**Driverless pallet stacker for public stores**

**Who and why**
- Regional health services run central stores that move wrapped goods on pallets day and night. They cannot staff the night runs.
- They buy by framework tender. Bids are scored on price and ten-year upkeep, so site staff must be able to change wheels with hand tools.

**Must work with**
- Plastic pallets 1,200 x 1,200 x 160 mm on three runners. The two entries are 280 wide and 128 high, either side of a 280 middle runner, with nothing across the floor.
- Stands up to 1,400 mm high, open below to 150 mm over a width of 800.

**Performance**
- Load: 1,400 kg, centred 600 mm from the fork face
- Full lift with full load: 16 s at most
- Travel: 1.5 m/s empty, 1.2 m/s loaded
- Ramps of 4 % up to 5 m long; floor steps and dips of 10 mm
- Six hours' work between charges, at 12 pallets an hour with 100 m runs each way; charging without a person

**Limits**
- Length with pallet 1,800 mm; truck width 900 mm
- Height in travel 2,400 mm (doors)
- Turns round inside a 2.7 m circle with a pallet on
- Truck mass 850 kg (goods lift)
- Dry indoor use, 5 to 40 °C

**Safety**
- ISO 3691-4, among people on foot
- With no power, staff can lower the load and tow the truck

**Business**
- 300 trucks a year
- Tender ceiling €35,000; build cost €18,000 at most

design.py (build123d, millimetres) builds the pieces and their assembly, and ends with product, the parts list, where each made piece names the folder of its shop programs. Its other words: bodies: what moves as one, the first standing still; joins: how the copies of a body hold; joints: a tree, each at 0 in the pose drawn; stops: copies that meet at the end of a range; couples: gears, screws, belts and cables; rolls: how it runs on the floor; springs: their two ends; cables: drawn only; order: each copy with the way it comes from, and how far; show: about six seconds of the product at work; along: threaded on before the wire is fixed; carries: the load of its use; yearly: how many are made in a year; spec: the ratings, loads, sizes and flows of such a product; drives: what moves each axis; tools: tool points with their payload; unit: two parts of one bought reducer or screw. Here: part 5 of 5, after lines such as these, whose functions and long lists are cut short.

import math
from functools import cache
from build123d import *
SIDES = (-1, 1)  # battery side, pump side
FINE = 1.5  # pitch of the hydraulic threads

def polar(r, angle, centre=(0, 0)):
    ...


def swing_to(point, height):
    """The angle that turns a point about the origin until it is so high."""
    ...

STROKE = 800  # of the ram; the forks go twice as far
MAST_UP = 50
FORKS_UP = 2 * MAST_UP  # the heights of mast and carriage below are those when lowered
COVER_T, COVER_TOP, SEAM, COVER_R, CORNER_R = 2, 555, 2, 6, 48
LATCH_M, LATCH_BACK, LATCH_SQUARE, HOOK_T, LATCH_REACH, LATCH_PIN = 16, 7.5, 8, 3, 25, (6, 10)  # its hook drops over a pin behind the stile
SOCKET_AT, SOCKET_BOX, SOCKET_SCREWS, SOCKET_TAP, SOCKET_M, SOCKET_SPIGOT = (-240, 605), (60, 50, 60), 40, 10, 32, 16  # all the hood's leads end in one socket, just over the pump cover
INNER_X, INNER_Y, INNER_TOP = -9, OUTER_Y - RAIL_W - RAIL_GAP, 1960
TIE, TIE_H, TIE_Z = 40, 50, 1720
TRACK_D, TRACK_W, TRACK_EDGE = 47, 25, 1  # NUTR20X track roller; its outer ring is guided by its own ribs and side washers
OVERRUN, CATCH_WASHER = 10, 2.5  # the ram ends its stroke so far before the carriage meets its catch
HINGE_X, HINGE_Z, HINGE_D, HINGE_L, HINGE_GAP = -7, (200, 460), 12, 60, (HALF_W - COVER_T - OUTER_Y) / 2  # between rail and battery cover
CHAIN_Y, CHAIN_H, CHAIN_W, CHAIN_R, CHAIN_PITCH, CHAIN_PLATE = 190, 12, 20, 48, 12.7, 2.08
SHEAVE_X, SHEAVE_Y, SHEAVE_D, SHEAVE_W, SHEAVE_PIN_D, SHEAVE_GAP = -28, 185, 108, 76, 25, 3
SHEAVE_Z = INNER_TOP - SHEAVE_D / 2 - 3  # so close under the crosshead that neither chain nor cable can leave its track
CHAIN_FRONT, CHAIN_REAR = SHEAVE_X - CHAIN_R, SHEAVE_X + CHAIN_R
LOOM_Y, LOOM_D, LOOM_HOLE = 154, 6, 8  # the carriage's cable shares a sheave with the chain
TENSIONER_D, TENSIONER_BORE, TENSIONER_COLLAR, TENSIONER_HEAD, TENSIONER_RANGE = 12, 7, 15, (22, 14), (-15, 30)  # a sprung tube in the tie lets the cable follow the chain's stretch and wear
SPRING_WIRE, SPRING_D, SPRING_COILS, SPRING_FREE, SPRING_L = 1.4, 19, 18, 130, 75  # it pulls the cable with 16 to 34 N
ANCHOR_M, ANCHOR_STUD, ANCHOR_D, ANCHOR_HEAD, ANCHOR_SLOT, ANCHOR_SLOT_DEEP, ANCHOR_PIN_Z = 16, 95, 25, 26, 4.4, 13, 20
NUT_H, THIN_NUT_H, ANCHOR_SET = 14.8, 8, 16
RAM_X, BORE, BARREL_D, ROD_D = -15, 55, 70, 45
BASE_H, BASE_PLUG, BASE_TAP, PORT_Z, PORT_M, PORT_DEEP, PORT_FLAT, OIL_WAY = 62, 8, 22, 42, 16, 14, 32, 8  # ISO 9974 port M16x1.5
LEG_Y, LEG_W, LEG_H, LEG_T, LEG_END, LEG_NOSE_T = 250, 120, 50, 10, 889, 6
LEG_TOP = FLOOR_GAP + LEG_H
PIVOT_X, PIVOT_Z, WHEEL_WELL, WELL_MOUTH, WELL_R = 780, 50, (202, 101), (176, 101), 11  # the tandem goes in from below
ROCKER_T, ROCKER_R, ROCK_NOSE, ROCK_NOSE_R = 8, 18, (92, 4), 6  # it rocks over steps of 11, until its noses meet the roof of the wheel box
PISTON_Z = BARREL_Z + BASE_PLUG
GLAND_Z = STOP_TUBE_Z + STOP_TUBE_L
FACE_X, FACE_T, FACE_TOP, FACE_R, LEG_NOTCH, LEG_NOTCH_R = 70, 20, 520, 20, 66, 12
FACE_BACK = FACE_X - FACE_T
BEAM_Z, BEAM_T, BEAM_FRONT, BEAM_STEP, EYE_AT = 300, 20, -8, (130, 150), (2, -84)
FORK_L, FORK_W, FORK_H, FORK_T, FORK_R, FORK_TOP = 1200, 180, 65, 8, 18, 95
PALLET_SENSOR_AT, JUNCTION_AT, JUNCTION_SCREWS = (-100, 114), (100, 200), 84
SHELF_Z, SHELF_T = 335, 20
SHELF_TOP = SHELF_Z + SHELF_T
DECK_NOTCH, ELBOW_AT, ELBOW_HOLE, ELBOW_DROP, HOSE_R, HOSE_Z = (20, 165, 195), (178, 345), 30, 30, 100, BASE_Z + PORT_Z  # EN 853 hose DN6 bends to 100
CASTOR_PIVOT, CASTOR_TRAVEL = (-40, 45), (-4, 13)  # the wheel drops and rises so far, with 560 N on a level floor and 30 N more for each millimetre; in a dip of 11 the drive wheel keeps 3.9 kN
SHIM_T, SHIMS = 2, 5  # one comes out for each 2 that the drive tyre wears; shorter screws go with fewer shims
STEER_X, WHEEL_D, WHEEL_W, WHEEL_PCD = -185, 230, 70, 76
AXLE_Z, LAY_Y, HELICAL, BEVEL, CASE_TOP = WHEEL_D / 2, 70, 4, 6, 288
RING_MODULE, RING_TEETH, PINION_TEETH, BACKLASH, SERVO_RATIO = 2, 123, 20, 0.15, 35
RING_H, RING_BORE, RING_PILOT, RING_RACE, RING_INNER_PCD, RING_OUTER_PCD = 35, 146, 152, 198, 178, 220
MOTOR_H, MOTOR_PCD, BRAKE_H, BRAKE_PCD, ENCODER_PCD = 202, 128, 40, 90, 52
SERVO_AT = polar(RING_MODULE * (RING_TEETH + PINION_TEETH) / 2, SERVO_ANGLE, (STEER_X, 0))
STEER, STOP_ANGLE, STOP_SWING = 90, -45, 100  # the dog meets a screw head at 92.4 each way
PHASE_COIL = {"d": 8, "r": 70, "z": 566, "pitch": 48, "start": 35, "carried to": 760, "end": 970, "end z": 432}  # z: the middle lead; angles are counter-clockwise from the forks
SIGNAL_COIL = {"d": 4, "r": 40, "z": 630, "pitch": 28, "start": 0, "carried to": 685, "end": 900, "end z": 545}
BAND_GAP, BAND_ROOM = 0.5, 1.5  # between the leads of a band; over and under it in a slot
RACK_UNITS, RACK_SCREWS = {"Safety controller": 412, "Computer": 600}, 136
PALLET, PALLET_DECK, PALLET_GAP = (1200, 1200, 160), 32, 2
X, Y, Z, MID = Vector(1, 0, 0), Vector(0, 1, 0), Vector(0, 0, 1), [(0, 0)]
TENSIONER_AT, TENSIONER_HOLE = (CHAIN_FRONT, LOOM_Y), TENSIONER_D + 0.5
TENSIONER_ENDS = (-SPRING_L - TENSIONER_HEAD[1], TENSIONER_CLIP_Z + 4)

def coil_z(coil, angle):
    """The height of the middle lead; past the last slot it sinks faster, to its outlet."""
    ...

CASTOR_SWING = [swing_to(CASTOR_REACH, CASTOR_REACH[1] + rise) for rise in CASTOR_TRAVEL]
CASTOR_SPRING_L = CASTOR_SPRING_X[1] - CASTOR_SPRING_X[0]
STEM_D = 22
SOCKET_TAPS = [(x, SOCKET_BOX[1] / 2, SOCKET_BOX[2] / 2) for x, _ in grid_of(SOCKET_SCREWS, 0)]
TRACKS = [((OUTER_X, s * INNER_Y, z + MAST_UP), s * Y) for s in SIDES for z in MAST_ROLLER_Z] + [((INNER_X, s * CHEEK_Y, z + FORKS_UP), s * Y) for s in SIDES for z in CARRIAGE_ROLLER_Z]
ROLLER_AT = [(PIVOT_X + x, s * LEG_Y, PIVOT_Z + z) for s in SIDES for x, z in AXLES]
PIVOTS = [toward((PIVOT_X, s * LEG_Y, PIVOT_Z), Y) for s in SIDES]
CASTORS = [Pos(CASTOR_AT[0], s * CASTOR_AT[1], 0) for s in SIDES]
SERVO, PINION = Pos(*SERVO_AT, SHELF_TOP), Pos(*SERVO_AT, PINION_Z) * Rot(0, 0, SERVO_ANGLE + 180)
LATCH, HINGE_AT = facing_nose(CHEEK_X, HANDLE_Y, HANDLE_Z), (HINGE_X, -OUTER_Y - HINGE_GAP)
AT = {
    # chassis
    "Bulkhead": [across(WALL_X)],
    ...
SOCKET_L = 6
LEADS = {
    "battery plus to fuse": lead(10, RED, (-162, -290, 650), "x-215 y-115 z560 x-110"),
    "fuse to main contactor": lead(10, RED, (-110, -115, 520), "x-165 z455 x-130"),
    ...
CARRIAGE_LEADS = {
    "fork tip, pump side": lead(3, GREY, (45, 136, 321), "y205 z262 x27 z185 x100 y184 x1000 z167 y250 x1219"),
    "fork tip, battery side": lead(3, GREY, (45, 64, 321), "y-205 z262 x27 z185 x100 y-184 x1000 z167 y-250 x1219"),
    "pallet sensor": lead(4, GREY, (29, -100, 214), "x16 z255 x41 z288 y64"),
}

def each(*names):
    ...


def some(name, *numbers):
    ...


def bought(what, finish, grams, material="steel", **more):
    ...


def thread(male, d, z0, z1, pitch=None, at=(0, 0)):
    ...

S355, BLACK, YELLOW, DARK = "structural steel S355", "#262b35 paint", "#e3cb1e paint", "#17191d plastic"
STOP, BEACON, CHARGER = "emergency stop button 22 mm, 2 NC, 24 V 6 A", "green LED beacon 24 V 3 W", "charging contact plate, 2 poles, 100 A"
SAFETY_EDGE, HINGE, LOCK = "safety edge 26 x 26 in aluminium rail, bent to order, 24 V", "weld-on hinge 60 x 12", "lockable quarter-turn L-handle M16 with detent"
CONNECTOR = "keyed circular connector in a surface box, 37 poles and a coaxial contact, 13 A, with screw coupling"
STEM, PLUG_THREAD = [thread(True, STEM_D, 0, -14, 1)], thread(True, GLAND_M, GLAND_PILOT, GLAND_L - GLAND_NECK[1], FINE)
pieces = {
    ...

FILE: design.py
    "Latch body": bought(LOCK, "aluminium", 22, "zinc", threads=[thread(True, LATCH_M, 0, -LATCH_BACK, 1)]),
    "Latch nut": bought("lock nut M16x1", "zinc steel", 5, threads=[thread(False, LATCH_M, 0, 4, 1)]), "Handle washer": bought("washer ISO 7093 4.3 x 12 x 1", "zinc steel", 1),
    "Light strip": bought("self-adhesive LED strip 24 V 2 W in diffuser", "#46f0a8 plastic", 15, "PC"),
    "Touch screen": bought("8.8 inch bar touch display 24 V 4 W", "#101820 plastic", 320, "glass"),
    "Stop button": bought(STOP, "#e0b820 plastic", 40, "PA6", threads=STEM), "Stop cap": bought(STOP, "#c8281c plastic", 12, "PA6"),
    "Key switch": bought("key switch 22 mm, manual, off, on and spring-return reset, 24 V 10 A", DARK, 45, "PA6", threads=STEM),
    "Aerial": bought("Wi-Fi puck aerial", DARK, 30, "ABS", threads=STEM),
    "Beacon base": bought(BEACON, DARK, 90, "ABS", threads=STEM), "Beacon lens": bought(BEACON, "#46f0a8 plastic", 70, "PC"),
    "Panel nut": bought("panel nut M22x1", DARK, 4, "PA6", threads=[thread(False, STEM_D, 0, 6, 1)]),
    "Pendant socket": bought("capped panel socket 22 mm, 8 poles", DARK, 30, "PA6", threads=STEM),
    "Hood socket": bought(CONNECTOR, DARK, 140, "PA6", threads=[thread(True, SOCKET_M, 0, -SOCKET_SPIGOT, FINE), *[{**thread(False, 4, 0, 0), "from": at, "to": Vector(at) - Y * SOCKET_TAP} for at in SOCKET_TAPS]]),
    "Hood plug": bought(CONNECTOR, "nickel", 110, "aluminium", threads=[thread(False, SOCKET_M, -2, -SOCKET_SPIGOT, FINE)]),
    "Pallet": bought("three-runner plastic pallet 1200 x 1200", "#1273d4 plastic", 18000, "HDPE", prop=True),
}

# Bodies
FIRST_FOUR, LAST_FOUR = range(1, 5), range(5, 9)
STUB_PARTS = ("Roller stub", "Thrust pad", "Pad lock screw", "Track roller inner", "Stub clip")
ANCHOR_PARTS = ("Chain anchor", "Chain end", "Chain pin", "Chain pin clip", "Anchor nut", "Anchor jam nut", "Anchor keeper")
pair = lambda k: (2 * k - 1, 2 * k)
four = lambda k: range(4 * k - 3, 4 * k + 1)
bodies = {
    "chassis": ["Bulkhead-1"],
    "drive unit": each("Gearbox housing", "Wheel bearing", "Shaft seal", "Layshaft bearing", "Motor case", "Motor stator", "Motor bearing", "Motor screw", "Brake body", "Brake screw", "Release screw", "Release washer",
                       "Encoder case", "Encoder screw", "Ring gear", "Ring screw", "Steering dog"),
    "drive wheel": each("Wheel shaft", "Wheel hub", "Drive tyre", "Wheel screw"),
    "layshaft": each("Layshaft"),
    "traction rotor": each("Motor rotor", "Input pinion", "Brake disc", "Encoder magnet"),
    "steering pinion": each("Servo output", "Servo key", "Steering pinion", "Pinion washer", "Pinion screw"),
    "steering rotor": each("Servo rotor"),
    "inner mast": each("Inner rail A", "Inner rail B", "Rail bar", "Height cam", "Cam screw", "Inner sill", "Crosshead", "Crosshead tab", "Crosshead screw", "Carriage stop", "Stop washer", "Limit flag", "Sheave lug", "Sheave bearing inner", "Sheave spacer", "Sheave pin",
                       "Sheave shim", "Sheave clip", "Piston", "Piston rod", "Piston seal", "Guide ring", "Rod screw")
                  + [f"{name}-2" for name in ("Ball seat", "Ball washer", "Rubber washer", "Ram washer")] + [c for name in STUB_PARTS for c in some(name, *FIRST_FOUR)],
    "carriage": each("Carriage plate", "Carriage cheek", "Carriage rib", "Heel rib", "Heel bar", "Carriage beam", "Fork", "Fork tip", "Fork spar", "Tip sensor", "Pallet sensor", "Junction box", "Junction screw", "Wire eye", "Tip sensor nut")
                + ["Sensor nut-3", "Loom gland-2"] + [c for name in STUB_PARTS for c in some(name, *LAST_FOUR)] + [c for name in ANCHOR_PARTS for c in some(name, 3, 4)],
    "pallet": each("Pallet"),
    "tensioner": each("Tensioner tube", "Tensioner clip") + ["Loom gland-1"],
    "door": each("Battery cover", "Hinge socket", "Latch body", "Latch nut"),
    "latch": each("Cover handle", "Latch hook", "Handle washer", "Handle screw"),
    **{f"sheave {k}": [f"Sheave-{k}", *some("Sheave bearing outer", *pair(k))] for k in (1, 2)},
    **{f"track roller {k}": [f"Track roller-{k}"] for k in range(1, 9)},
    **{f"tandem {k}": [c for name in ("Rocker plate", "Rocker bush", "Roller axle", "Axle clip") for c in some(name, *pair(k))] + some("Roller bearing inner", *four(k)) + some("Roller spacer", *four(k)) for k in (1, 2)},
    **{f"load roller {k}": [f"Roller core-{k}", f"Roller tyre-{k}", *some("Roller bearing outer", *pair(k))] for k in FIRST_FOUR},
    **{f"castor {k}": [f"Castor fork-{k}", f"Castor spring-{k}"] for k in (1, 2)},
    **{f"castor arm {k}": [f"Castor arm-{k}"] for k in (1, 2)},
    **{f"castor wheel {k}": [f"Castor wheel-{k}"] for k in (1, 2)},
}


def hinge(name, on, moves, at, axis, **more):
    return {"name": name, "type": "hinge", "on": on, "moves": moves, "at": list(at), "axis": list(axis), **more}


def middle_of(name, k=1, z=0):
    return (AT[name][k - 1] * Pos(0, 0, z)).position


ROCK = swing_to(ROCK_NOSE, LEG_TOP - LEG_T - PIVOT_Z - ROCK_NOSE_R)
DOOR_SWING = swing_to((-HINGE_X, -HINGE_GAP - COVER_T), HINGE_GAP)
BACK_OFF, SET_DOWN = 1400, (PALLET[2] - PALLET_DECK - FORK_TOP) / 2 - MAST_UP
LIFT_RANGE = [-MAST_UP, STROKE - MAST_UP]
joints = [
    hinge("steering", "chassis", "drive unit", (STEER_X, 0, CASE_TOP + RING_H / 2), Z, range=[-STEER, STEER]),
    hinge("traction", "drive unit", "drive wheel", (STEER_X, 0, AXLE_Z), Y),
    {"name": "mast", "type": "slide", "on": "chassis", "moves": "inner mast", "at": [RAM_X, 0, GLAND_Z], "axis": [0, 0, 1], "range": LIFT_RANGE},
    {"name": "forks", "type": "slide", "on": "inner mast", "moves": "carriage", "at": [INNER_X, 0, BEAM_Z + FORKS_UP], "axis": [0, 0, 1], "range": [LIFT_RANGE[0], LIFT_RANGE[1] + OVERRUN]},
    {"name": "pallet", "type": "slide", "on": "carriage", "moves": "pallet", "at": [FACE_X + PALLET[0] / 2, 0, FORK_TOP + FORKS_UP], "axis": [1, 0, 0], "range": [0, BACK_OFF], "loose": True},  # it stays on the floor, and the forks drop clear of its deck before they leave
    hinge("layshaft", "drive unit", "layshaft", (STEER_X, LAY_Y, 220), Z),
    hinge("traction rotor", "drive unit", "traction rotor", (STEER_X, 0, CASE_TOP + MOTOR_H / 2), Z),
    hinge("steering pinion", "chassis", "steering pinion", (*SERVO_AT, SHELF_Z), Z),
    hinge("steering rotor", "chassis", "steering rotor", (*SERVO_AT, SHELF_TOP + 130), Z),
    *[hinge(f"sheave {k}", "inner mast", f"sheave {k}", middle_of("Sheave", k), Y) for k in (1, 2)],
    *[hinge(f"track roller {k}", "inner mast" if k in FIRST_FOUR else "carriage", f"track roller {k}", middle_of("Track roller", k, TRACK_W / 2), Y) for k in range(1, 9)],
    *[hinge(f"tandem {k}", "chassis", f"tandem {k}", PIVOTS[k - 1].position, Y, range=[-ROCK, ROCK], holds_by="load") for k in (1, 2)],  # the floor sets their angle
    *[hinge(f"load roller {k}", f"tandem {(k + 1) // 2}", f"load roller {k}", ROLLER_AT[k - 1], Y) for k in FIRST_FOUR],
    *[hinge(f"castor {k}", "chassis", f"castor {k}", middle_of("Castor fork", k, 130), Z) for k in (1, 2)],
    *[hinge(f"castor arm {k}", f"castor {k}", f"castor arm {k}", (CASTORS[k - 1] * Pos(CASTOR_PIVOT[0], 0, CASTOR_PIVOT[1])).position, -Y, range=CASTOR_SWING, holds_by="load") for k in (1, 2)],
    *[hinge(f"castor wheel {k}", f"castor arm {k}", f"castor wheel {k}", middle_of("Castor wheel", k), Y) for k in (1, 2)],
    {"name": "tensioner", "type": "slide", "on": "chassis", "moves": "tensioner", "at": [*TENSIONER_AT, TIE_Z], "axis": [0, 0, 1], "range": list(TENSIONER_RANGE), "holds_by": "load"},
    hinge("door", "chassis", "door", (*HINGE_AT, HINGE_Z[0] + HINGE_L / 2), Z, range=[0, DOOR_SWING], after={"latch": 90}),
    hinge("latch", "door", "latch", LATCH.position, X, range=[0, 90], holds_by=["Latch body-1", "Cover handle-1"]),
]


def joined(how, firsts, seconds):
    """Each of the first copies to its share of the second ones."""
    return [[a, seconds[k * len(seconds) // len(firsts)], how] for k, a in enumerate(firsts)]


OUTER_RAILS, INNER_RAILS, DECKS = each("Outer rail A", "Outer rail B"), each("Inner rail A", "Inner rail B"), each("Battery deck", "Pump deck")
joins = [
    # MAG fillet welds, with full butt welds in the bevels of rail feet, wheel boxes, fork roots, spars, fork tips and cylinder. Rail feet and fork tops get a sealing run from inside and have their toes ground.
    # The inner rails are straightened after their bars are welded on. The shelf ledges are welded in a jig, level with each other to 0.2. The stubs are plug welded from behind and ground flush,
    # the crosshead tabs are welded on their inner faces only, and hood, hinges and latch pin are TIG welded inside
    *joined("weld", each("Web", "Shelf ledge", "Leg", "Cylinder foot", "Post seat", "Guard tab") + DECKS + OUTER_RAILS, ["Bulkhead-1"]),
    *joined("weld", each("Web"), each("Shelf ledge")), *joined("weld", DECKS, each("Web")), *joined("weld", DECKS, each("Skirt")),
    *joined("weld", each("Battery stile", "Pump stile"), DECKS),
    *joined("weld", each("Leg"), OUTER_RAILS), *joined("weld", each("Leg"), each("Cylinder foot")),
    *joined("weld", each("Wheel box"), each("Leg")), *joined("weld", each("Leg nose"), each("Wheel box")),
    *joined("weld", OUTER_RAILS, each("Middle tie")), *joined("weld", OUTER_RAILS, each("Top tie")),
    *joined("weld", each("Rail bar"), INNER_RAILS), *joined("weld", INNER_RAILS, each("Inner sill")), *joined("weld", each("Roller stub"), INNER_RAILS + each("Carriage cheek")),
    *joined("weld", each("Crosshead tab", "Sheave lug"), each("Crosshead")),
    *joined("weld", each("Carriage cheek", "Carriage rib", "Heel rib", "Heel bar", "Carriage beam", "Fork", "Fork spar"), each("Carriage plate")),
    *joined("weld", each("Carriage cheek"), each("Heel bar")), *joined("weld", each("Carriage rib"), each("Heel bar")), *joined("weld", each("Heel rib"), each("Heel bar")),
    *joined("weld", each("Carriage cheek"), each("Carriage beam")), *joined("weld", each("Fork spar"), each("Fork")), *joined("weld", each("Fork tip"), each("Fork")),
    ["Cylinder base-1", "Cylinder barrel-1", "weld"],
    ["Hood lid-1", "Hood wall-1", "weld"], ["Latch pin-1", "Battery stile-1", "weld"],
    *joined("weld", each("Hinge post"), each("Outer rail A")), *joined("weld", each("Hinge socket"), each("Battery cover")),
    *joined("press", each("Rocker bush"), each("Rocker plate")), *joined("press", each("Anchor keeper"), each("Chain anchor")),
    *joined("press", each("Roller bearing outer"), each("Roller core")), *joined("press", each("Sheave bearing outer"), each("Sheave")),
    *joined("press", each("Battery dowel"), each("Battery deck")),
    *joined("press", each("Standoff"), each("Electronics plate")),
    *joined("press", each("Input pinion", "Brake disc"), each("Motor rotor")),
    *joined("snap", each("Stub clip"), each("Roller stub")), *joined("snap", each("Axle clip"), each("Roller axle")), *joined("snap", each("Pivot clip"), each("Pivot pin")),
    *joined("snap", each("Sheave clip"), each("Sheave pin")), *joined("snap", each("Chain pin clip"), each("Chain pin")), ["Tensioner clip-1", "Tensioner tube-1", "snap"],
    *joined("snap", each("Piston seal", "Guide ring"), each("Piston")),  # stretched over the land into their grooves
    *joined("snap", each("Rod guide ring", "Wiper"), each("Gland")), ["Bumper-1", "Bumper rail-1", "snap"],
    ["Post grommet-1", "Post-1", "snap"], ["Bracket grommet-1", "Laser bracket-1", "snap"],
    *joined("press", each("Hood bush"), each("Hood wall")), ["Skirt bush-1", "Skirt-1", "press"], ["Bulkhead bush-1", "Bulkhead-1", "press"],
    *joined("glue", each("Panel pane", "Touch screen"), each("Panel frame")), *joined("glue", each("Light strip"), each("Hood wall")),  # foam tape, drawn without its thickness
    ["Encoder magnet-1", "Motor rotor-1", "glue"],  # retaining compound
]


# Order of assembly. Weldments are painted before anything is fitted to them. Steel screws, piston, stop tube and gland are set with medium threadlocker, dowels with retaining compound.
# Each chain is pinned to its anchors before they go in, and is led over its sheave on the way. Hose and leads have no steps here: they are laid before the guard and the covers go on
def put(copies, way=None, travel=60):
    copies = [copies] if isinstance(copies, str) else copies
    return {"put": copies, "from": list(way), "travel": travel} if way else {"put": copies}


def fit(name, travel=60, numbers=None, flip=1):
    """Steps that bring each copy in along its own Z, as screws and pins come."""
    ways = {}
    for k in numbers or range(1, len(AT[name]) + 1):
        way = Plane(AT[name][k - 1]).z_dir * flip
        ways.setdefault(tuple(round(v, 6) + 0.0 for v in way), []).append(f"{name}-{k}")
    return [put(copies, way, travel) for way, copies in ways.items()]


def group(name, *steps):
    return {"group": name, "steps": list(steps)}


def bearings(kind, numbers):
    """Both rings of each bearing go in together."""
    return [put([f"{kind} bearing outer-{k}", f"{kind} bearing inner-{k}"], Plane(AT[f"{kind} bearing outer"][k - 1]).z_dir, 30) for k in numbers]


def track_rollers(numbers):
    return [step for k in numbers for step in (put([f"Track roller-{k}", f"Track roller inner-{k}"], TRACKS[k - 1][1], 30), *fit("Stub clip", 10, [k]), *fit("Thrust pad", 25, [k]),
                                                {"put": [f"Pad lock screw-{k}"], "path": [list(TRACKS[k - 1][1] * -70), [-100, 0, 0]]})]


def anchors(*numbers):
    return [step for k in numbers for step in (
        group(f"anchor {k}", put(f"Chain anchor-{k}"), put(f"Anchor jam nut-{k}", -Z, 90), put(f"Chain end-{k}", Z, 20), put(f"Chain pin-{k}", -Y, 35), put(f"Chain pin clip-{k}", Z, 10)),
        put(f"@anchor {k}", Z, 82), put(f"Anchor nut-{k}", -Z, 65), *fit("Anchor keeper", 25, [k]))]


def tandem(k):
    a, b = pair(k)
    rollers = [group(f"roller {n}", put([f"Roller core-{n}", f"Roller tyre-{n}"]), *bearings("Roller", pair(n))) for n in (a, b)]
    plates = [group(f"rocker {n}", put(f"Rocker plate-{n}"), *fit("Rocker bush", 20, [n])) for n in (a, b)]
    return [*rollers, *plates,
            group(f"tandem {k}", put(f"@rocker {a}"), put(some("Roller axle", a, b), -Y, 100), put(some("Roller spacer", 2 * a - 1, 2 * b - 1), Y, 90), put([f"@roller {a}", f"@roller {b}"], Y, 90),
                  put(some("Roller spacer", 2 * a, 2 * b), Y, 20), put(f"@rocker {b}", Y, 20), put(some("Axle clip", a, b), Y, 10)),
            put(f"@tandem {k}", -Z, 90), put(f"Pivot pin-{k}", -Y, 130), put(f"Pivot shim-{k}", Y, 10), put(f"Pivot clip-{k}", Y, 10)]


def sheave(k):
    return [group(f"sheave {k}", put(f"Sheave-{k}"), *bearings("Sheave", pair(k))), put(f"@sheave {k}", -Z, 100), put(some("Sheave spacer", *pair(k)), -Z, 80),
            *fit("Sheave pin", 120, [k], -1), *fit("Sheave shim", 10, [k]), *fit("Sheave clip", 10, [k])]


order = [
    # chassis weldment
    *[group(f"leg {k}", put(f"Leg-{k}"), put(OUTER_RAILS[k - 1], Z)) for k in (1, 2)],
    put("Bulkhead-1"), put(["@leg 1", "@leg 2"], X), put("Cylinder foot-1", Z), put(each("Guard tab"), X),
    put(each("Wheel box"), X), put(each("Leg nose"), X), put("Middle tie-1", -X), put("Top tie-1", -X, 110), put(each("Hinge post"), -Y, 20),
    put(each("Web"), -X), put(each("Shelf ledge"), Z), put(each("Post seat"), -X), put(DECKS, -X, 280), put("Skirt-1", -Z, 200),
    group("battery stile", put("Battery stile-1"), *fit("Latch pin", 15)), put(["@battery stile", "Pump stile-1"], Z),
    put("Skirt bush-1", X, 15), put("Bulkhead bush-1", -X, 25),
    # wheels
    *tandem(1), *tandem(2),
    *[put(some("Castor shim", k, k + SHIMS), -Z, 160) for k in range(SHIMS, 0, -1)],
    *[put([f"Castor {part}-{k}" for part in ("plate", "fork", "arm", "spring", "wheel")], -Z, 160) for k in (1, 2)], *fit("Castor washer", 30), *fit("Castor screw", 30),
    # drive and steering
    group("motor", put(each("Motor case", "Motor stator", "Motor rotor", "Motor bearing")), put("Input pinion-1", -Z, 30)),
    group("drive unit", put(each("Gearbox housing", "Wheel shaft", "Layshaft", "Wheel bearing", "Layshaft bearing", "Shaft seal")),
          put(each("Wheel hub", "Drive tyre"), -Y, 180), *fit("Wheel screw", 50), put(each("Ring gear", "Ring inner"), Z), *fit("Ring screw", 50), *fit("Steering dog", 25),
          put("@motor", Z, 100), *fit("Motor screw", 30), put(each("Brake body", "Brake disc", "Release screw", "Release washer"), Z, 70), *fit("Brake screw"),
          put(each("Encoder case", "Encoder magnet"), Z, 30), *fit("Encoder screw", 15)),
    put("Drive shelf-1", -X, 280), *fit("Ledge screw", 40), *fit("Steering stop", 30), put("@drive unit", -Z, 560), *fit("Shelf bolt"), *fit("Zero switch", 60), *fit("Sensor nut", 35, [1]),
    put(each("Pump contactor", "Converter"), -X, 280), *fit("Unit screw", 280, [5, 6, 9, 10]),
    put("Pump fuse-1", Y, 220), {"put": some("Unit screw", 15, 16), "path": [[-50, 0, 0], [0, 220, 0]]},
    put(each("Lead comb A", "Lead comb B"), Z, 300), *fit("Comb screw", 40),
    group("steering servo", put(each("Servo case", "Servo output", "Servo rotor")), put("Servo key-1", Plane(PINION).x_dir, 10), put("Steering pinion-1", -Z, 40), put("Pinion washer-1", -Z, 10), *fit("Pinion screw", 25)),
    put("@steering servo", Z, 90), *fit("Servo screw", 30),
    # pack and cylinder
    put(each("Valve block", "Pump motor", "Gear pump", "Oil tank", "Lowering valve", "Lowering screw", "Motor tie", "Pump tie"), Y, 230), *fit("Pack screw", 280), *fit("Hose elbow", 35),
    group("ram", put("Piston rod-1"), put("Piston-1", -Z, 40), put("Guide ring-1", -Z, 45), put("Piston seal-1", -Z, 20)),
    group("gland", put("Gland-1"), put("Rod guide ring-1", Z, 45), put("Wiper-1", Z, 15)),
    group("cylinder", put("Cylinder barrel-1"), put("Cylinder base-1", -Z, 20), *fit("Burst valve", 20), put("@ram", Z, 900), put("Stop tube-1", Z, 1020), put("@gland", Z, 320)),
    put(["Ball seat-1", "Ball washer-1"], Z, 20), put("@cylinder", Z, 30), *fit("Rubber washer", 30, [1]), *fit("Ram washer", 30, [1]), *fit("Base screw", 90),
    put(["Ball seat-2", "Ball washer-2"], Z, 20), put("Wire encoder-1", Z), *fit("Wire encoder screw", 20),
    # carriage, inner mast
    group("cheek 1", put("Carriage cheek-1"), *fit("Roller stub", 20, [5, 6])), group("cheek 2", put("Carriage cheek-2"), *fit("Roller stub", 20, [7, 8])),
    *[group(f"fork {k}", put(f"Fork-{k}"), put(some("Fork spar", *pair(k)), -Z), put(f"Fork tip-{k}", X)) for k in (1, 2)],
    group("carriage", put("Carriage plate-1"), put(each("Heel bar"), -X), put(each("Carriage rib", "Heel rib"), -X), put(["@cheek 1", "@cheek 2"], -X), put("Carriage beam-1", -X, 100), put(["@fork 1", "@fork 2"], X),
          *track_rollers(LAST_FOUR), *anchors(3, 4), *fit("Loom gland", 15, [2]), put(each("Tip sensor"), X), *fit("Tip sensor nut", 45), put("Pallet sensor-1", -X, 30), *fit("Sensor nut", 25, [3]),
          put("Junction box-1", -X), *fit("Junction screw", 20), put("Wire eye-1", -Z, 20)),
    group("crosshead", put("Crosshead-1"), put(each("Sheave lug"), -Z), put(each("Crosshead tab"), -Z), *sheave(1), *sheave(2)),
    *[group(f"inner rail {k}", put(INNER_RAILS[k - 1]), put(some("Rail bar", *pair(k)), s * Y)) for k, s in enumerate(SIDES, 1)],
    group("inner mast", put("Inner sill-1"), put(["@inner rail 1", "@inner rail 2"], Z), *fit("Roller stub", 20, FIRST_FOUR), *track_rollers(FIRST_FOUR), put("@carriage", Z, 1900), *fit("Stop washer", 30), *fit("Carriage stop", 30), *fit("Limit flag", 15),
          *fit("Height cam", 15), *fit("Cam screw", 20), put("@crosshead", Z, 140), *fit("Crosshead screw", 30)),
    put("@inner mast", Z, 1950), *fit("Rubber washer", 10, [2]), *fit("Ram washer", 10, [2]), *fit("Rod screw", 100), *anchors(1, 2), *fit("Limit switch", 50), *fit("Height switch", 25), *fit("Sensor nut", 35, [2, 4]),
    group("tensioner", put("Tensioner tube-1"), *fit("Loom gland", 15, [1]), put("Tensioner spring-1", Z, 150)), put("@tensioner", -Z, 80), put("Tensioner clip-1", Z, 10),
    # sensors in the skirt, electronics, guard, post, battery
    *[put([f"Scanner body-{k}", f"Scanner window-{k}"], (-1, s, 0), 80) for k, s in enumerate(SIDES, 1)], *fit("Scanner screw", 25),
    put("Nose camera-1", -X, 25), put(each("Charge block", "Charge pad"), -X, 25), *fit("Nose screw", 15),
    put(each("Side sensor"), Z), *fit("Side sensor screw", 25),
    put(each("Traction controller", "Steering drive"), Z, 170), put(each("Sounder", "Steering fuse"), -X, 280), put(each("Main contactor", "Main fuse"), -Y, 280),
    *fit("Controller screw", 280), *fit("Unit screw", 280, [1, 2, 3, 4, 7, 8, 11, 12, 13, 14]),
    group("electronics plate", put("Electronics plate-1"), *fit("Standoff", 20, flip=-1)), put("@electronics plate", Z), *fit("Plate screw", 20),
    put(each(*RACK_UNITS, "Interface board"), -X), *fit("Rack screw", 15), *fit("Board screw", 15),
    put("Mast guard-1", -Y, 700), *fit("Guard screw", 300),
    group("bracket", put("Laser bracket-1"), put("Bracket grommet-1", -Z, 15), *fit("Top camera"), *fit("Camera screw", 15)),
    group("post", put("Post-1"), put("Post grommet-1", X, 15), put("@bracket", Z), *fit("Bracket screw", 25), put(each("Laser base", "Laser head"), Z), *fit("Laser screw", 15)),
    put("@post", -X), *fit("Post bolt"),
    *fit("Battery dowel", 30), group("battery", put(each("Battery", "Battery isolator")), *fit("Battery eye", 25)), put("@battery", Z, 500), put("Battery clamp-1", Z), *fit("Clamp screw", 20),
    # covers, hood, bumper
    group("battery cover", put("Battery cover-1"), put(each("Hinge socket"), Y, 20), put(each("Latch body", "Cover handle"), -X, 20), *fit("Latch nut", 15), put("Latch hook-1", X, 10),
          *fit("Handle washer", 10), *fit("Handle screw", 15)),
    {"put": ["@battery cover"], "path": [[0, 0, 25], [0, -150, 0]]},
    group("hood", put("Hood wall-1"), put("Hood lid-1", Z), *fit("Hood bush", 10, flip=-1), *[put(f"Light strip-{k}", (-1, s, 0), 20) for k, s in enumerate(SIDES, 1)], *fit("Panel plinth", 20), *fit("Panel frame", 20), *fit("Panel screw", 30),
          *fit("Touch screen", 30), *fit("Panel pane", 20), *[put([f"Stop button-{k}", f"Stop cap-{k}"], Z) for k in (1, 2)], put(each("Key switch", "Aerial"), Z), put(each("Beacon base", "Beacon lens"), Z),
          *fit("Pendant socket", 35), *fit("Panel nut", 45), put("Hood socket-1", -Y, 30), *fit("Socket screw", 15)),
    put("@hood", -X, 350), put("Hood plug-1", -Z, 25), put("Pump cover-1", (-1, 1, 0)), put("Front cover-1", -X), *fit("Flank screw", 15), *fit("Front screw", 15),
    put("Bumper rail-1", -X, 370), *fit("Bumper screw", 40), put("Bumper-1", -X, 370),
    put("Pallet-1", Z, 140),
]

def laid(run, body="chassis"):
    """The points of a lead, with its corners rounded."""
    corners, r = run["corners"], run["r"]
    ways = [(b - a).normalized() for a, b in zip(corners, corners[1:])]
    first, last = [SOCKET_L * bool(unit) for unit in run["plugs"]]
    points = [(corners[0] + ways[0] * first, ways[0])]
    for corner, before, after in zip(corners[1:], ways, ways[1:]):
        points += [(corner - before * r, before), (corner + after * r, after)]
    points.append((corners[-1] - ways[-1] * last, ways[-1]))
    return [[body, list(p), list(way)] for k, (p, way) in enumerate(points) if k == 0 or (p - points[k - 1][0]).length > 0.5]


def cable(d, finish, *through):
    return {"d": d, "finish": finish, "through": [[body, list(p), list(way)] for body, p, way in through]}


def over_sheave(y):
    z = SHEAVE_Z + MAST_UP
    return [("inner mast", (SHEAVE_X - CHAIN_R * math.cos(a), y, z + CHAIN_R * math.sin(a)), (math.sin(a), 0, math.cos(a))) for a in [k * math.pi / 4 for k in range(5)]]


def coiled(coil, lead):
    """A lead of a coil, from its tie to its outlet: 1 is the top one, -1 the lowest."""
    at = lambda a: Vector(*polar(coil["r"], a, (STEER_X, 0)), coil_z(coil, a) + lead * (coil["d"] + BAND_GAP))
    run = lambda body, a, b: [(body, at(k), (at(k + 1) - at(k - 1)).normalized()) for k in [a + (b - a) * n / 12 for n in range(13)]]
    return run("chassis", coil["start"], COIL_MIDDLE[0]) + run("drive unit", COIL_MIDDLE[1], coil["end"])


COIL_MIDDLE = (395, 505)
CHAIN_END = ANCHOR_SET + ANCHOR_PIN_Z + 2 * CHAIN_PITCH + CHAIN_H / 2
ONWARD = {  # leads that go on to a moving body
    "carriage": [*[("tensioner", middle_of("Tensioner tube", 1, z), Z) for z in (TENSIONER_ENDS[0] - 22, TENSIONER_ENDS[1])], *over_sheave(LOOM_Y),
                 *[("carriage", (CHAIN_REAR, LOOM_Y, BEAM_Z + FORKS_UP + rise), -Z) for rise in (60, -5)],
                 *[("carriage", (FACE_BACK - 14, JUNCTION_AT[0] + 20, JUNCTION_AT[1] + FORKS_UP + rise), -Z) for rise in (36, 28)]],
    **{name: coiled(SIGNAL_COIL, lead) for name, lead in (("traction encoder", 1), ("safe speed", 0), ("brake", -1))},
    **{f"phase {name}": coiled(PHASE_COIL, lead) for name, lead in zip("UVW", (1, 0, -1))},
}

# Supply rails
#   Power, 25.6 V, 235 A with all three drives at their ratings: battery with its lockable isolator and plugs, 250 A main fuse, main contactor; then the traction controller,
#   the steering drive behind its 40 A fuse, and pump contactor, 150 A fuse and pump motor. The pump is locked out while the truck accelerates. Two wires, no return through the frame.
#   Key, 25.6 V, 10 A: the battery's fused outlet, by the hood's plug to the key switch and back; then the converter and the key inputs of both drives, which keep their logic alive and precharge them
#   before the main contactor closes.
#   Control, 24 V, 8 A: converter; then computer, safety controller and interface board (fused at 3 A). Logic, 3.3 V, 0.5 A: the board's regulator. Encoder, 5 V: the traction controller.
#   Safe outputs, 24 V, 2 A each, switched on both poles by the safety controller: main contactor, pump contactor, brake, and the board's valve stage, which shares no copper with the rest of the board.
#   Charging, 29 V, 60 A: nose contacts, by "charge plus" and "charge minus", to the battery's charge fuse and manager, which keeps them dead away from the charger.
# Loads, each with its driver or input and its lead; grey leads have several cores and carry their own return
#   Traction motor, 75 A rated and 200 A peak: traction controller, three phases in a slack coil. Its encoder: the same controller by "traction encoder", and the safety controller by "safe speed".
#   Steering servo, 20 A rated and 40 A peak: steering drive, "steering motor". Its encoder: the same drive by "steering encoder", and the safety controller by "safe steering angle".
#   Pump motor, 140 A for short duty: pump contactor, "pump fuse to pump motor".
#   Brake and both contactors: safety controller, each by the lead of its name, which also brings back a contactor's mirror contact.
#   Lowering valve, beacon, light strips, sounder: low-side switches of the interface board, each by the lead of its name. Side sensors: the interface board. The valve's plug fits no other header.
#   Fork tip and pallet sensors: junction box, then "carriage" to the safety controller.
#   Stop buttons, bumper, scanners, limit, height and zero switches, draw-wire encoder, key switch, pendant socket: safety controller, each by the lead of its name.
#   Navigation laser, cameras, touch screen, aerial: computer, each by the lead of its name. CAN joins computer, board, drives and battery. No fan is fitted.
#   The leads of all that is on the hood are laid on the bench and end in its socket; the five "hood plug" leads take them on. The plug is reached with the pump cover off.
# Stopping, to ISO 3691-4, in two channels
#   A stop drops pump contactor and lowering valve at once and tells both drives, by the "safe stop" leads, to ramp down. At rest, or as soon as the speed leaves its ramp, both torque-off
#   channels of each drive, the brake and the main contactor drop. After a stop button or the bumper the key must be turned to reset; a mirror contact that has not closed bars the restart.
#   From speed, direction, steering angle and fork height the safety controller picks the scanner fields, and holds the truck to 0.3 m/s with the forks leading or above 300.
#   The height comes from both outputs of the draw-wire encoder and from the height switch. Unless all three say that the forks are low, they count as raised; if they disagree, or the wire
#   reads less than its lowest length, lifting stops.
# Recovery
#   With the key at manual, a pendant with an enabling switch, kept by the service crew, drives, steers and lowers at 0.3 m/s at most. With no power, the lowering screw lets the load down,
#   and the brake's two release screws, reached from above with the hood off, free the wheel.
#   A rigid bar pinned to the pump-side web tows the truck, and is coupled at both ends before the brake is freed. A 6 mm key in the top of the steering servo turns the drive wheel.
# The ties that bundle the leads and hold them to the frame, and the plug bodies, are left off
cables = [
    *[cable(run["d"], run["finish"], *laid(run), *ONWARD.get(name, [])) for name, run in LEADS.items()],
    *[cable(run["d"], run["finish"], *laid(run, "carriage")) for run in CARRIAGE_LEADS.values()],
    *[cable(CHAIN_H, "blackened steel", ("chassis", (CHAIN_FRONT, y, TIE_Z + TIE_H / 2 + CHAIN_END), Z), *over_sheave(y), ("carriage", (CHAIN_REAR, y, BEAM_Z + BEAM_T + FORKS_UP + CHAIN_END), -Z))
      for y in (-CHAIN_Y, CHAIN_Y)],
    # draw wire; it pays out from the drum of its encoder
    cable(1, "steel", ("chassis", (*EYE_AT, LEG_TOP + 76), Z), ("carriage", (*EYE_AT, BEAM_Z + FORKS_UP - 18), Z)),
]

product = {
    "name": "Driverless fork-over pallet stacker",
    "yearly": 300,
    "pieces": pieces,
    "bodies": bodies,
    "joins": joins,
    "joints": joints,
    "stops": [
        {"joint": "mast", "at": LIFT_RANGE[0], "between": ["Piston-1", "Cylinder base-1"]},
        {"joint": "mast", "at": LIFT_RANGE[1], "between": ["Piston-1", "Stop tube-1"]},
        {"joint": "forks", "at": LIFT_RANGE[0], "between": ["Carriage cheek-1", "Inner sill-1"]},
        {"joint": "forks", "at": LIFT_RANGE[1] + OVERRUN, "between": ["Track roller-6", "Carriage stop-1"]},
        *[{"joint": f"tandem {k}", "at": s * ROCK, "between": [f"Rocker plate-{2 * k - 1}", f"Wheel box-{k}"]} for k in (1, 2) for s in SIDES],
        *[{"joint": f"castor arm {k}", "at": at, "between": [f"Castor arm-{k}", f"Castor fork-{k}"]} for k in (1, 2) for at in CASTOR_SWING],
        {"joint": "tensioner", "at": TENSIONER_RANGE[0], "between": ["Tensioner clip-1", "Middle tie-1"]},
        {"joint": "tensioner", "at": TENSIONER_RANGE[1], "between": ["Tensioner tube-1", "Middle tie-1"]},
        {"joint": "door", "at": 0, "between": ["Battery cover-1", "Bulkhead-1"]},
        {"joint": "door", "at": DOOR_SWING, "between": ["Battery cover-1", "Outer rail A-1"]},
        {"joint": "latch", "at": 0, "between": ["Latch hook-1", "Latch pin-1"]},
    ],
    "springs": [
        {"copy": "Tensioner spring-1", "from": ["tensioner", list(middle_of("Tensioner spring"))], "to": ["chassis", list(middle_of("Tensioner spring", 1, SPRING_L))]},
        *[{"copy": f"Castor spring-{k}", "from": [f"castor {k}", list(middle_of("Castor spring", k))], "to": [f"castor arm {k}", list(middle_of("Castor spring", k, CASTOR_SPRING_L))]} for k in (1, 2)],
    ],
    "couples": [
        {"follows": "forks", "drive": "mast", "ratio": 1, "cable": True},
        {"follows": "layshaft", "drive": "traction", "ratio": -BEVEL, "between": ["Layshaft-1", "Wheel shaft-1"], "unit": True},
        {"follows": "traction rotor", "drive": "layshaft", "ratio": -HELICAL, "between": ["Input pinion-1", "Layshaft-1"], "unit": True},
        {"follows": "steering pinion", "drive": "steering", "ratio": -RING_TEETH / PINION_TEETH, "between": ["Steering pinion-1", "Ring gear-1"]},
        {"follows": "steering rotor", "drive": "steering pinion", "ratio": SERVO_RATIO, "between": ["Servo rotor-1", "Servo output-1"], "unit": True},
    ],
    "drives": [
        {"joint": "traction", "by": ["Motor stator-1", "Motor rotor-1"], "rated": 110, "peak": 300, "speed": 750, "brake": True},  # 5 N m x 24 x 0.92; 1.5 m/s; brake and motor slow the wheel with 240 N m at most, too little to rear the empty truck
        {"joint": "steering", "by": ["Servo case-1", "Servo rotor-1"], "rated": 240, "peak": 480, "speed": 84},  # 1.27 N m x 215.25 x 0.88
        {"joint": "mast", "by": ["Cylinder barrel-1", "Piston rod-1"], "rated": 36500, "peak": 39000, "speed": 58, "brake": True},  # 55 bore at 154 bar, and at the relief valve's 165; the brake is the check valve and the shut lowering valve
    ],
    "tools": [{"on": "Fork-1", "at": [FACE_X + 600, 0, FORK_TOP + FORKS_UP], "payload_kg": 1400}],
    "rolls": {"along": [1, 0, 0], "driven_by": "traction",
              "wheels": [["traction", "Drive tyre-1"], *[[f"load roller {k}", f"Roller tyre-{k}"] for k in FIRST_FOUR], *[[f"castor wheel {k}", f"Castor wheel-{k}"] for k in (1, 2)]]},
    "cables": cables,
    "order": order,
    "carries": [{"on": each("Fork"), "newtons": 13700}],
    "show": [
        {"light": True, "seconds": 0.3},
        {"move": {"mast": SET_DOWN}, "seconds": 0.5},
        {"move": {"traction": -math.degrees(BACK_OFF / AXLE_Z), "pallet": BACK_OFF}, "seconds": 1.4},
        {"move": {"steering": 80}, "seconds": 0.5},
        {"move": {"steering": -80}, "seconds": 0.7},
        {"move": {"steering": 0}, "seconds": 0.4},
        {"move": {"traction": 0, "pallet": 0}, "seconds": 1.4},
        {"move": {"mast": LIFT_RANGE[1]}, "seconds": 1.6},
        {"move": {"mast": 0}, "seconds": 1.2},
    ],
    "spec": {
        "grams": 680000,
        "volts": 24,
        "loads": [{"in": "Cylinder barrel-1", "bar": 180}],
        "flows": [{"of": "oil", "bar": 180, "in": [RAM_X, PORT_FLAT + 28, HOSE_Z], "out": [RAM_X, 0, PISTON_Z + MAST_UP / 2], "bore": 6}],
    },
}
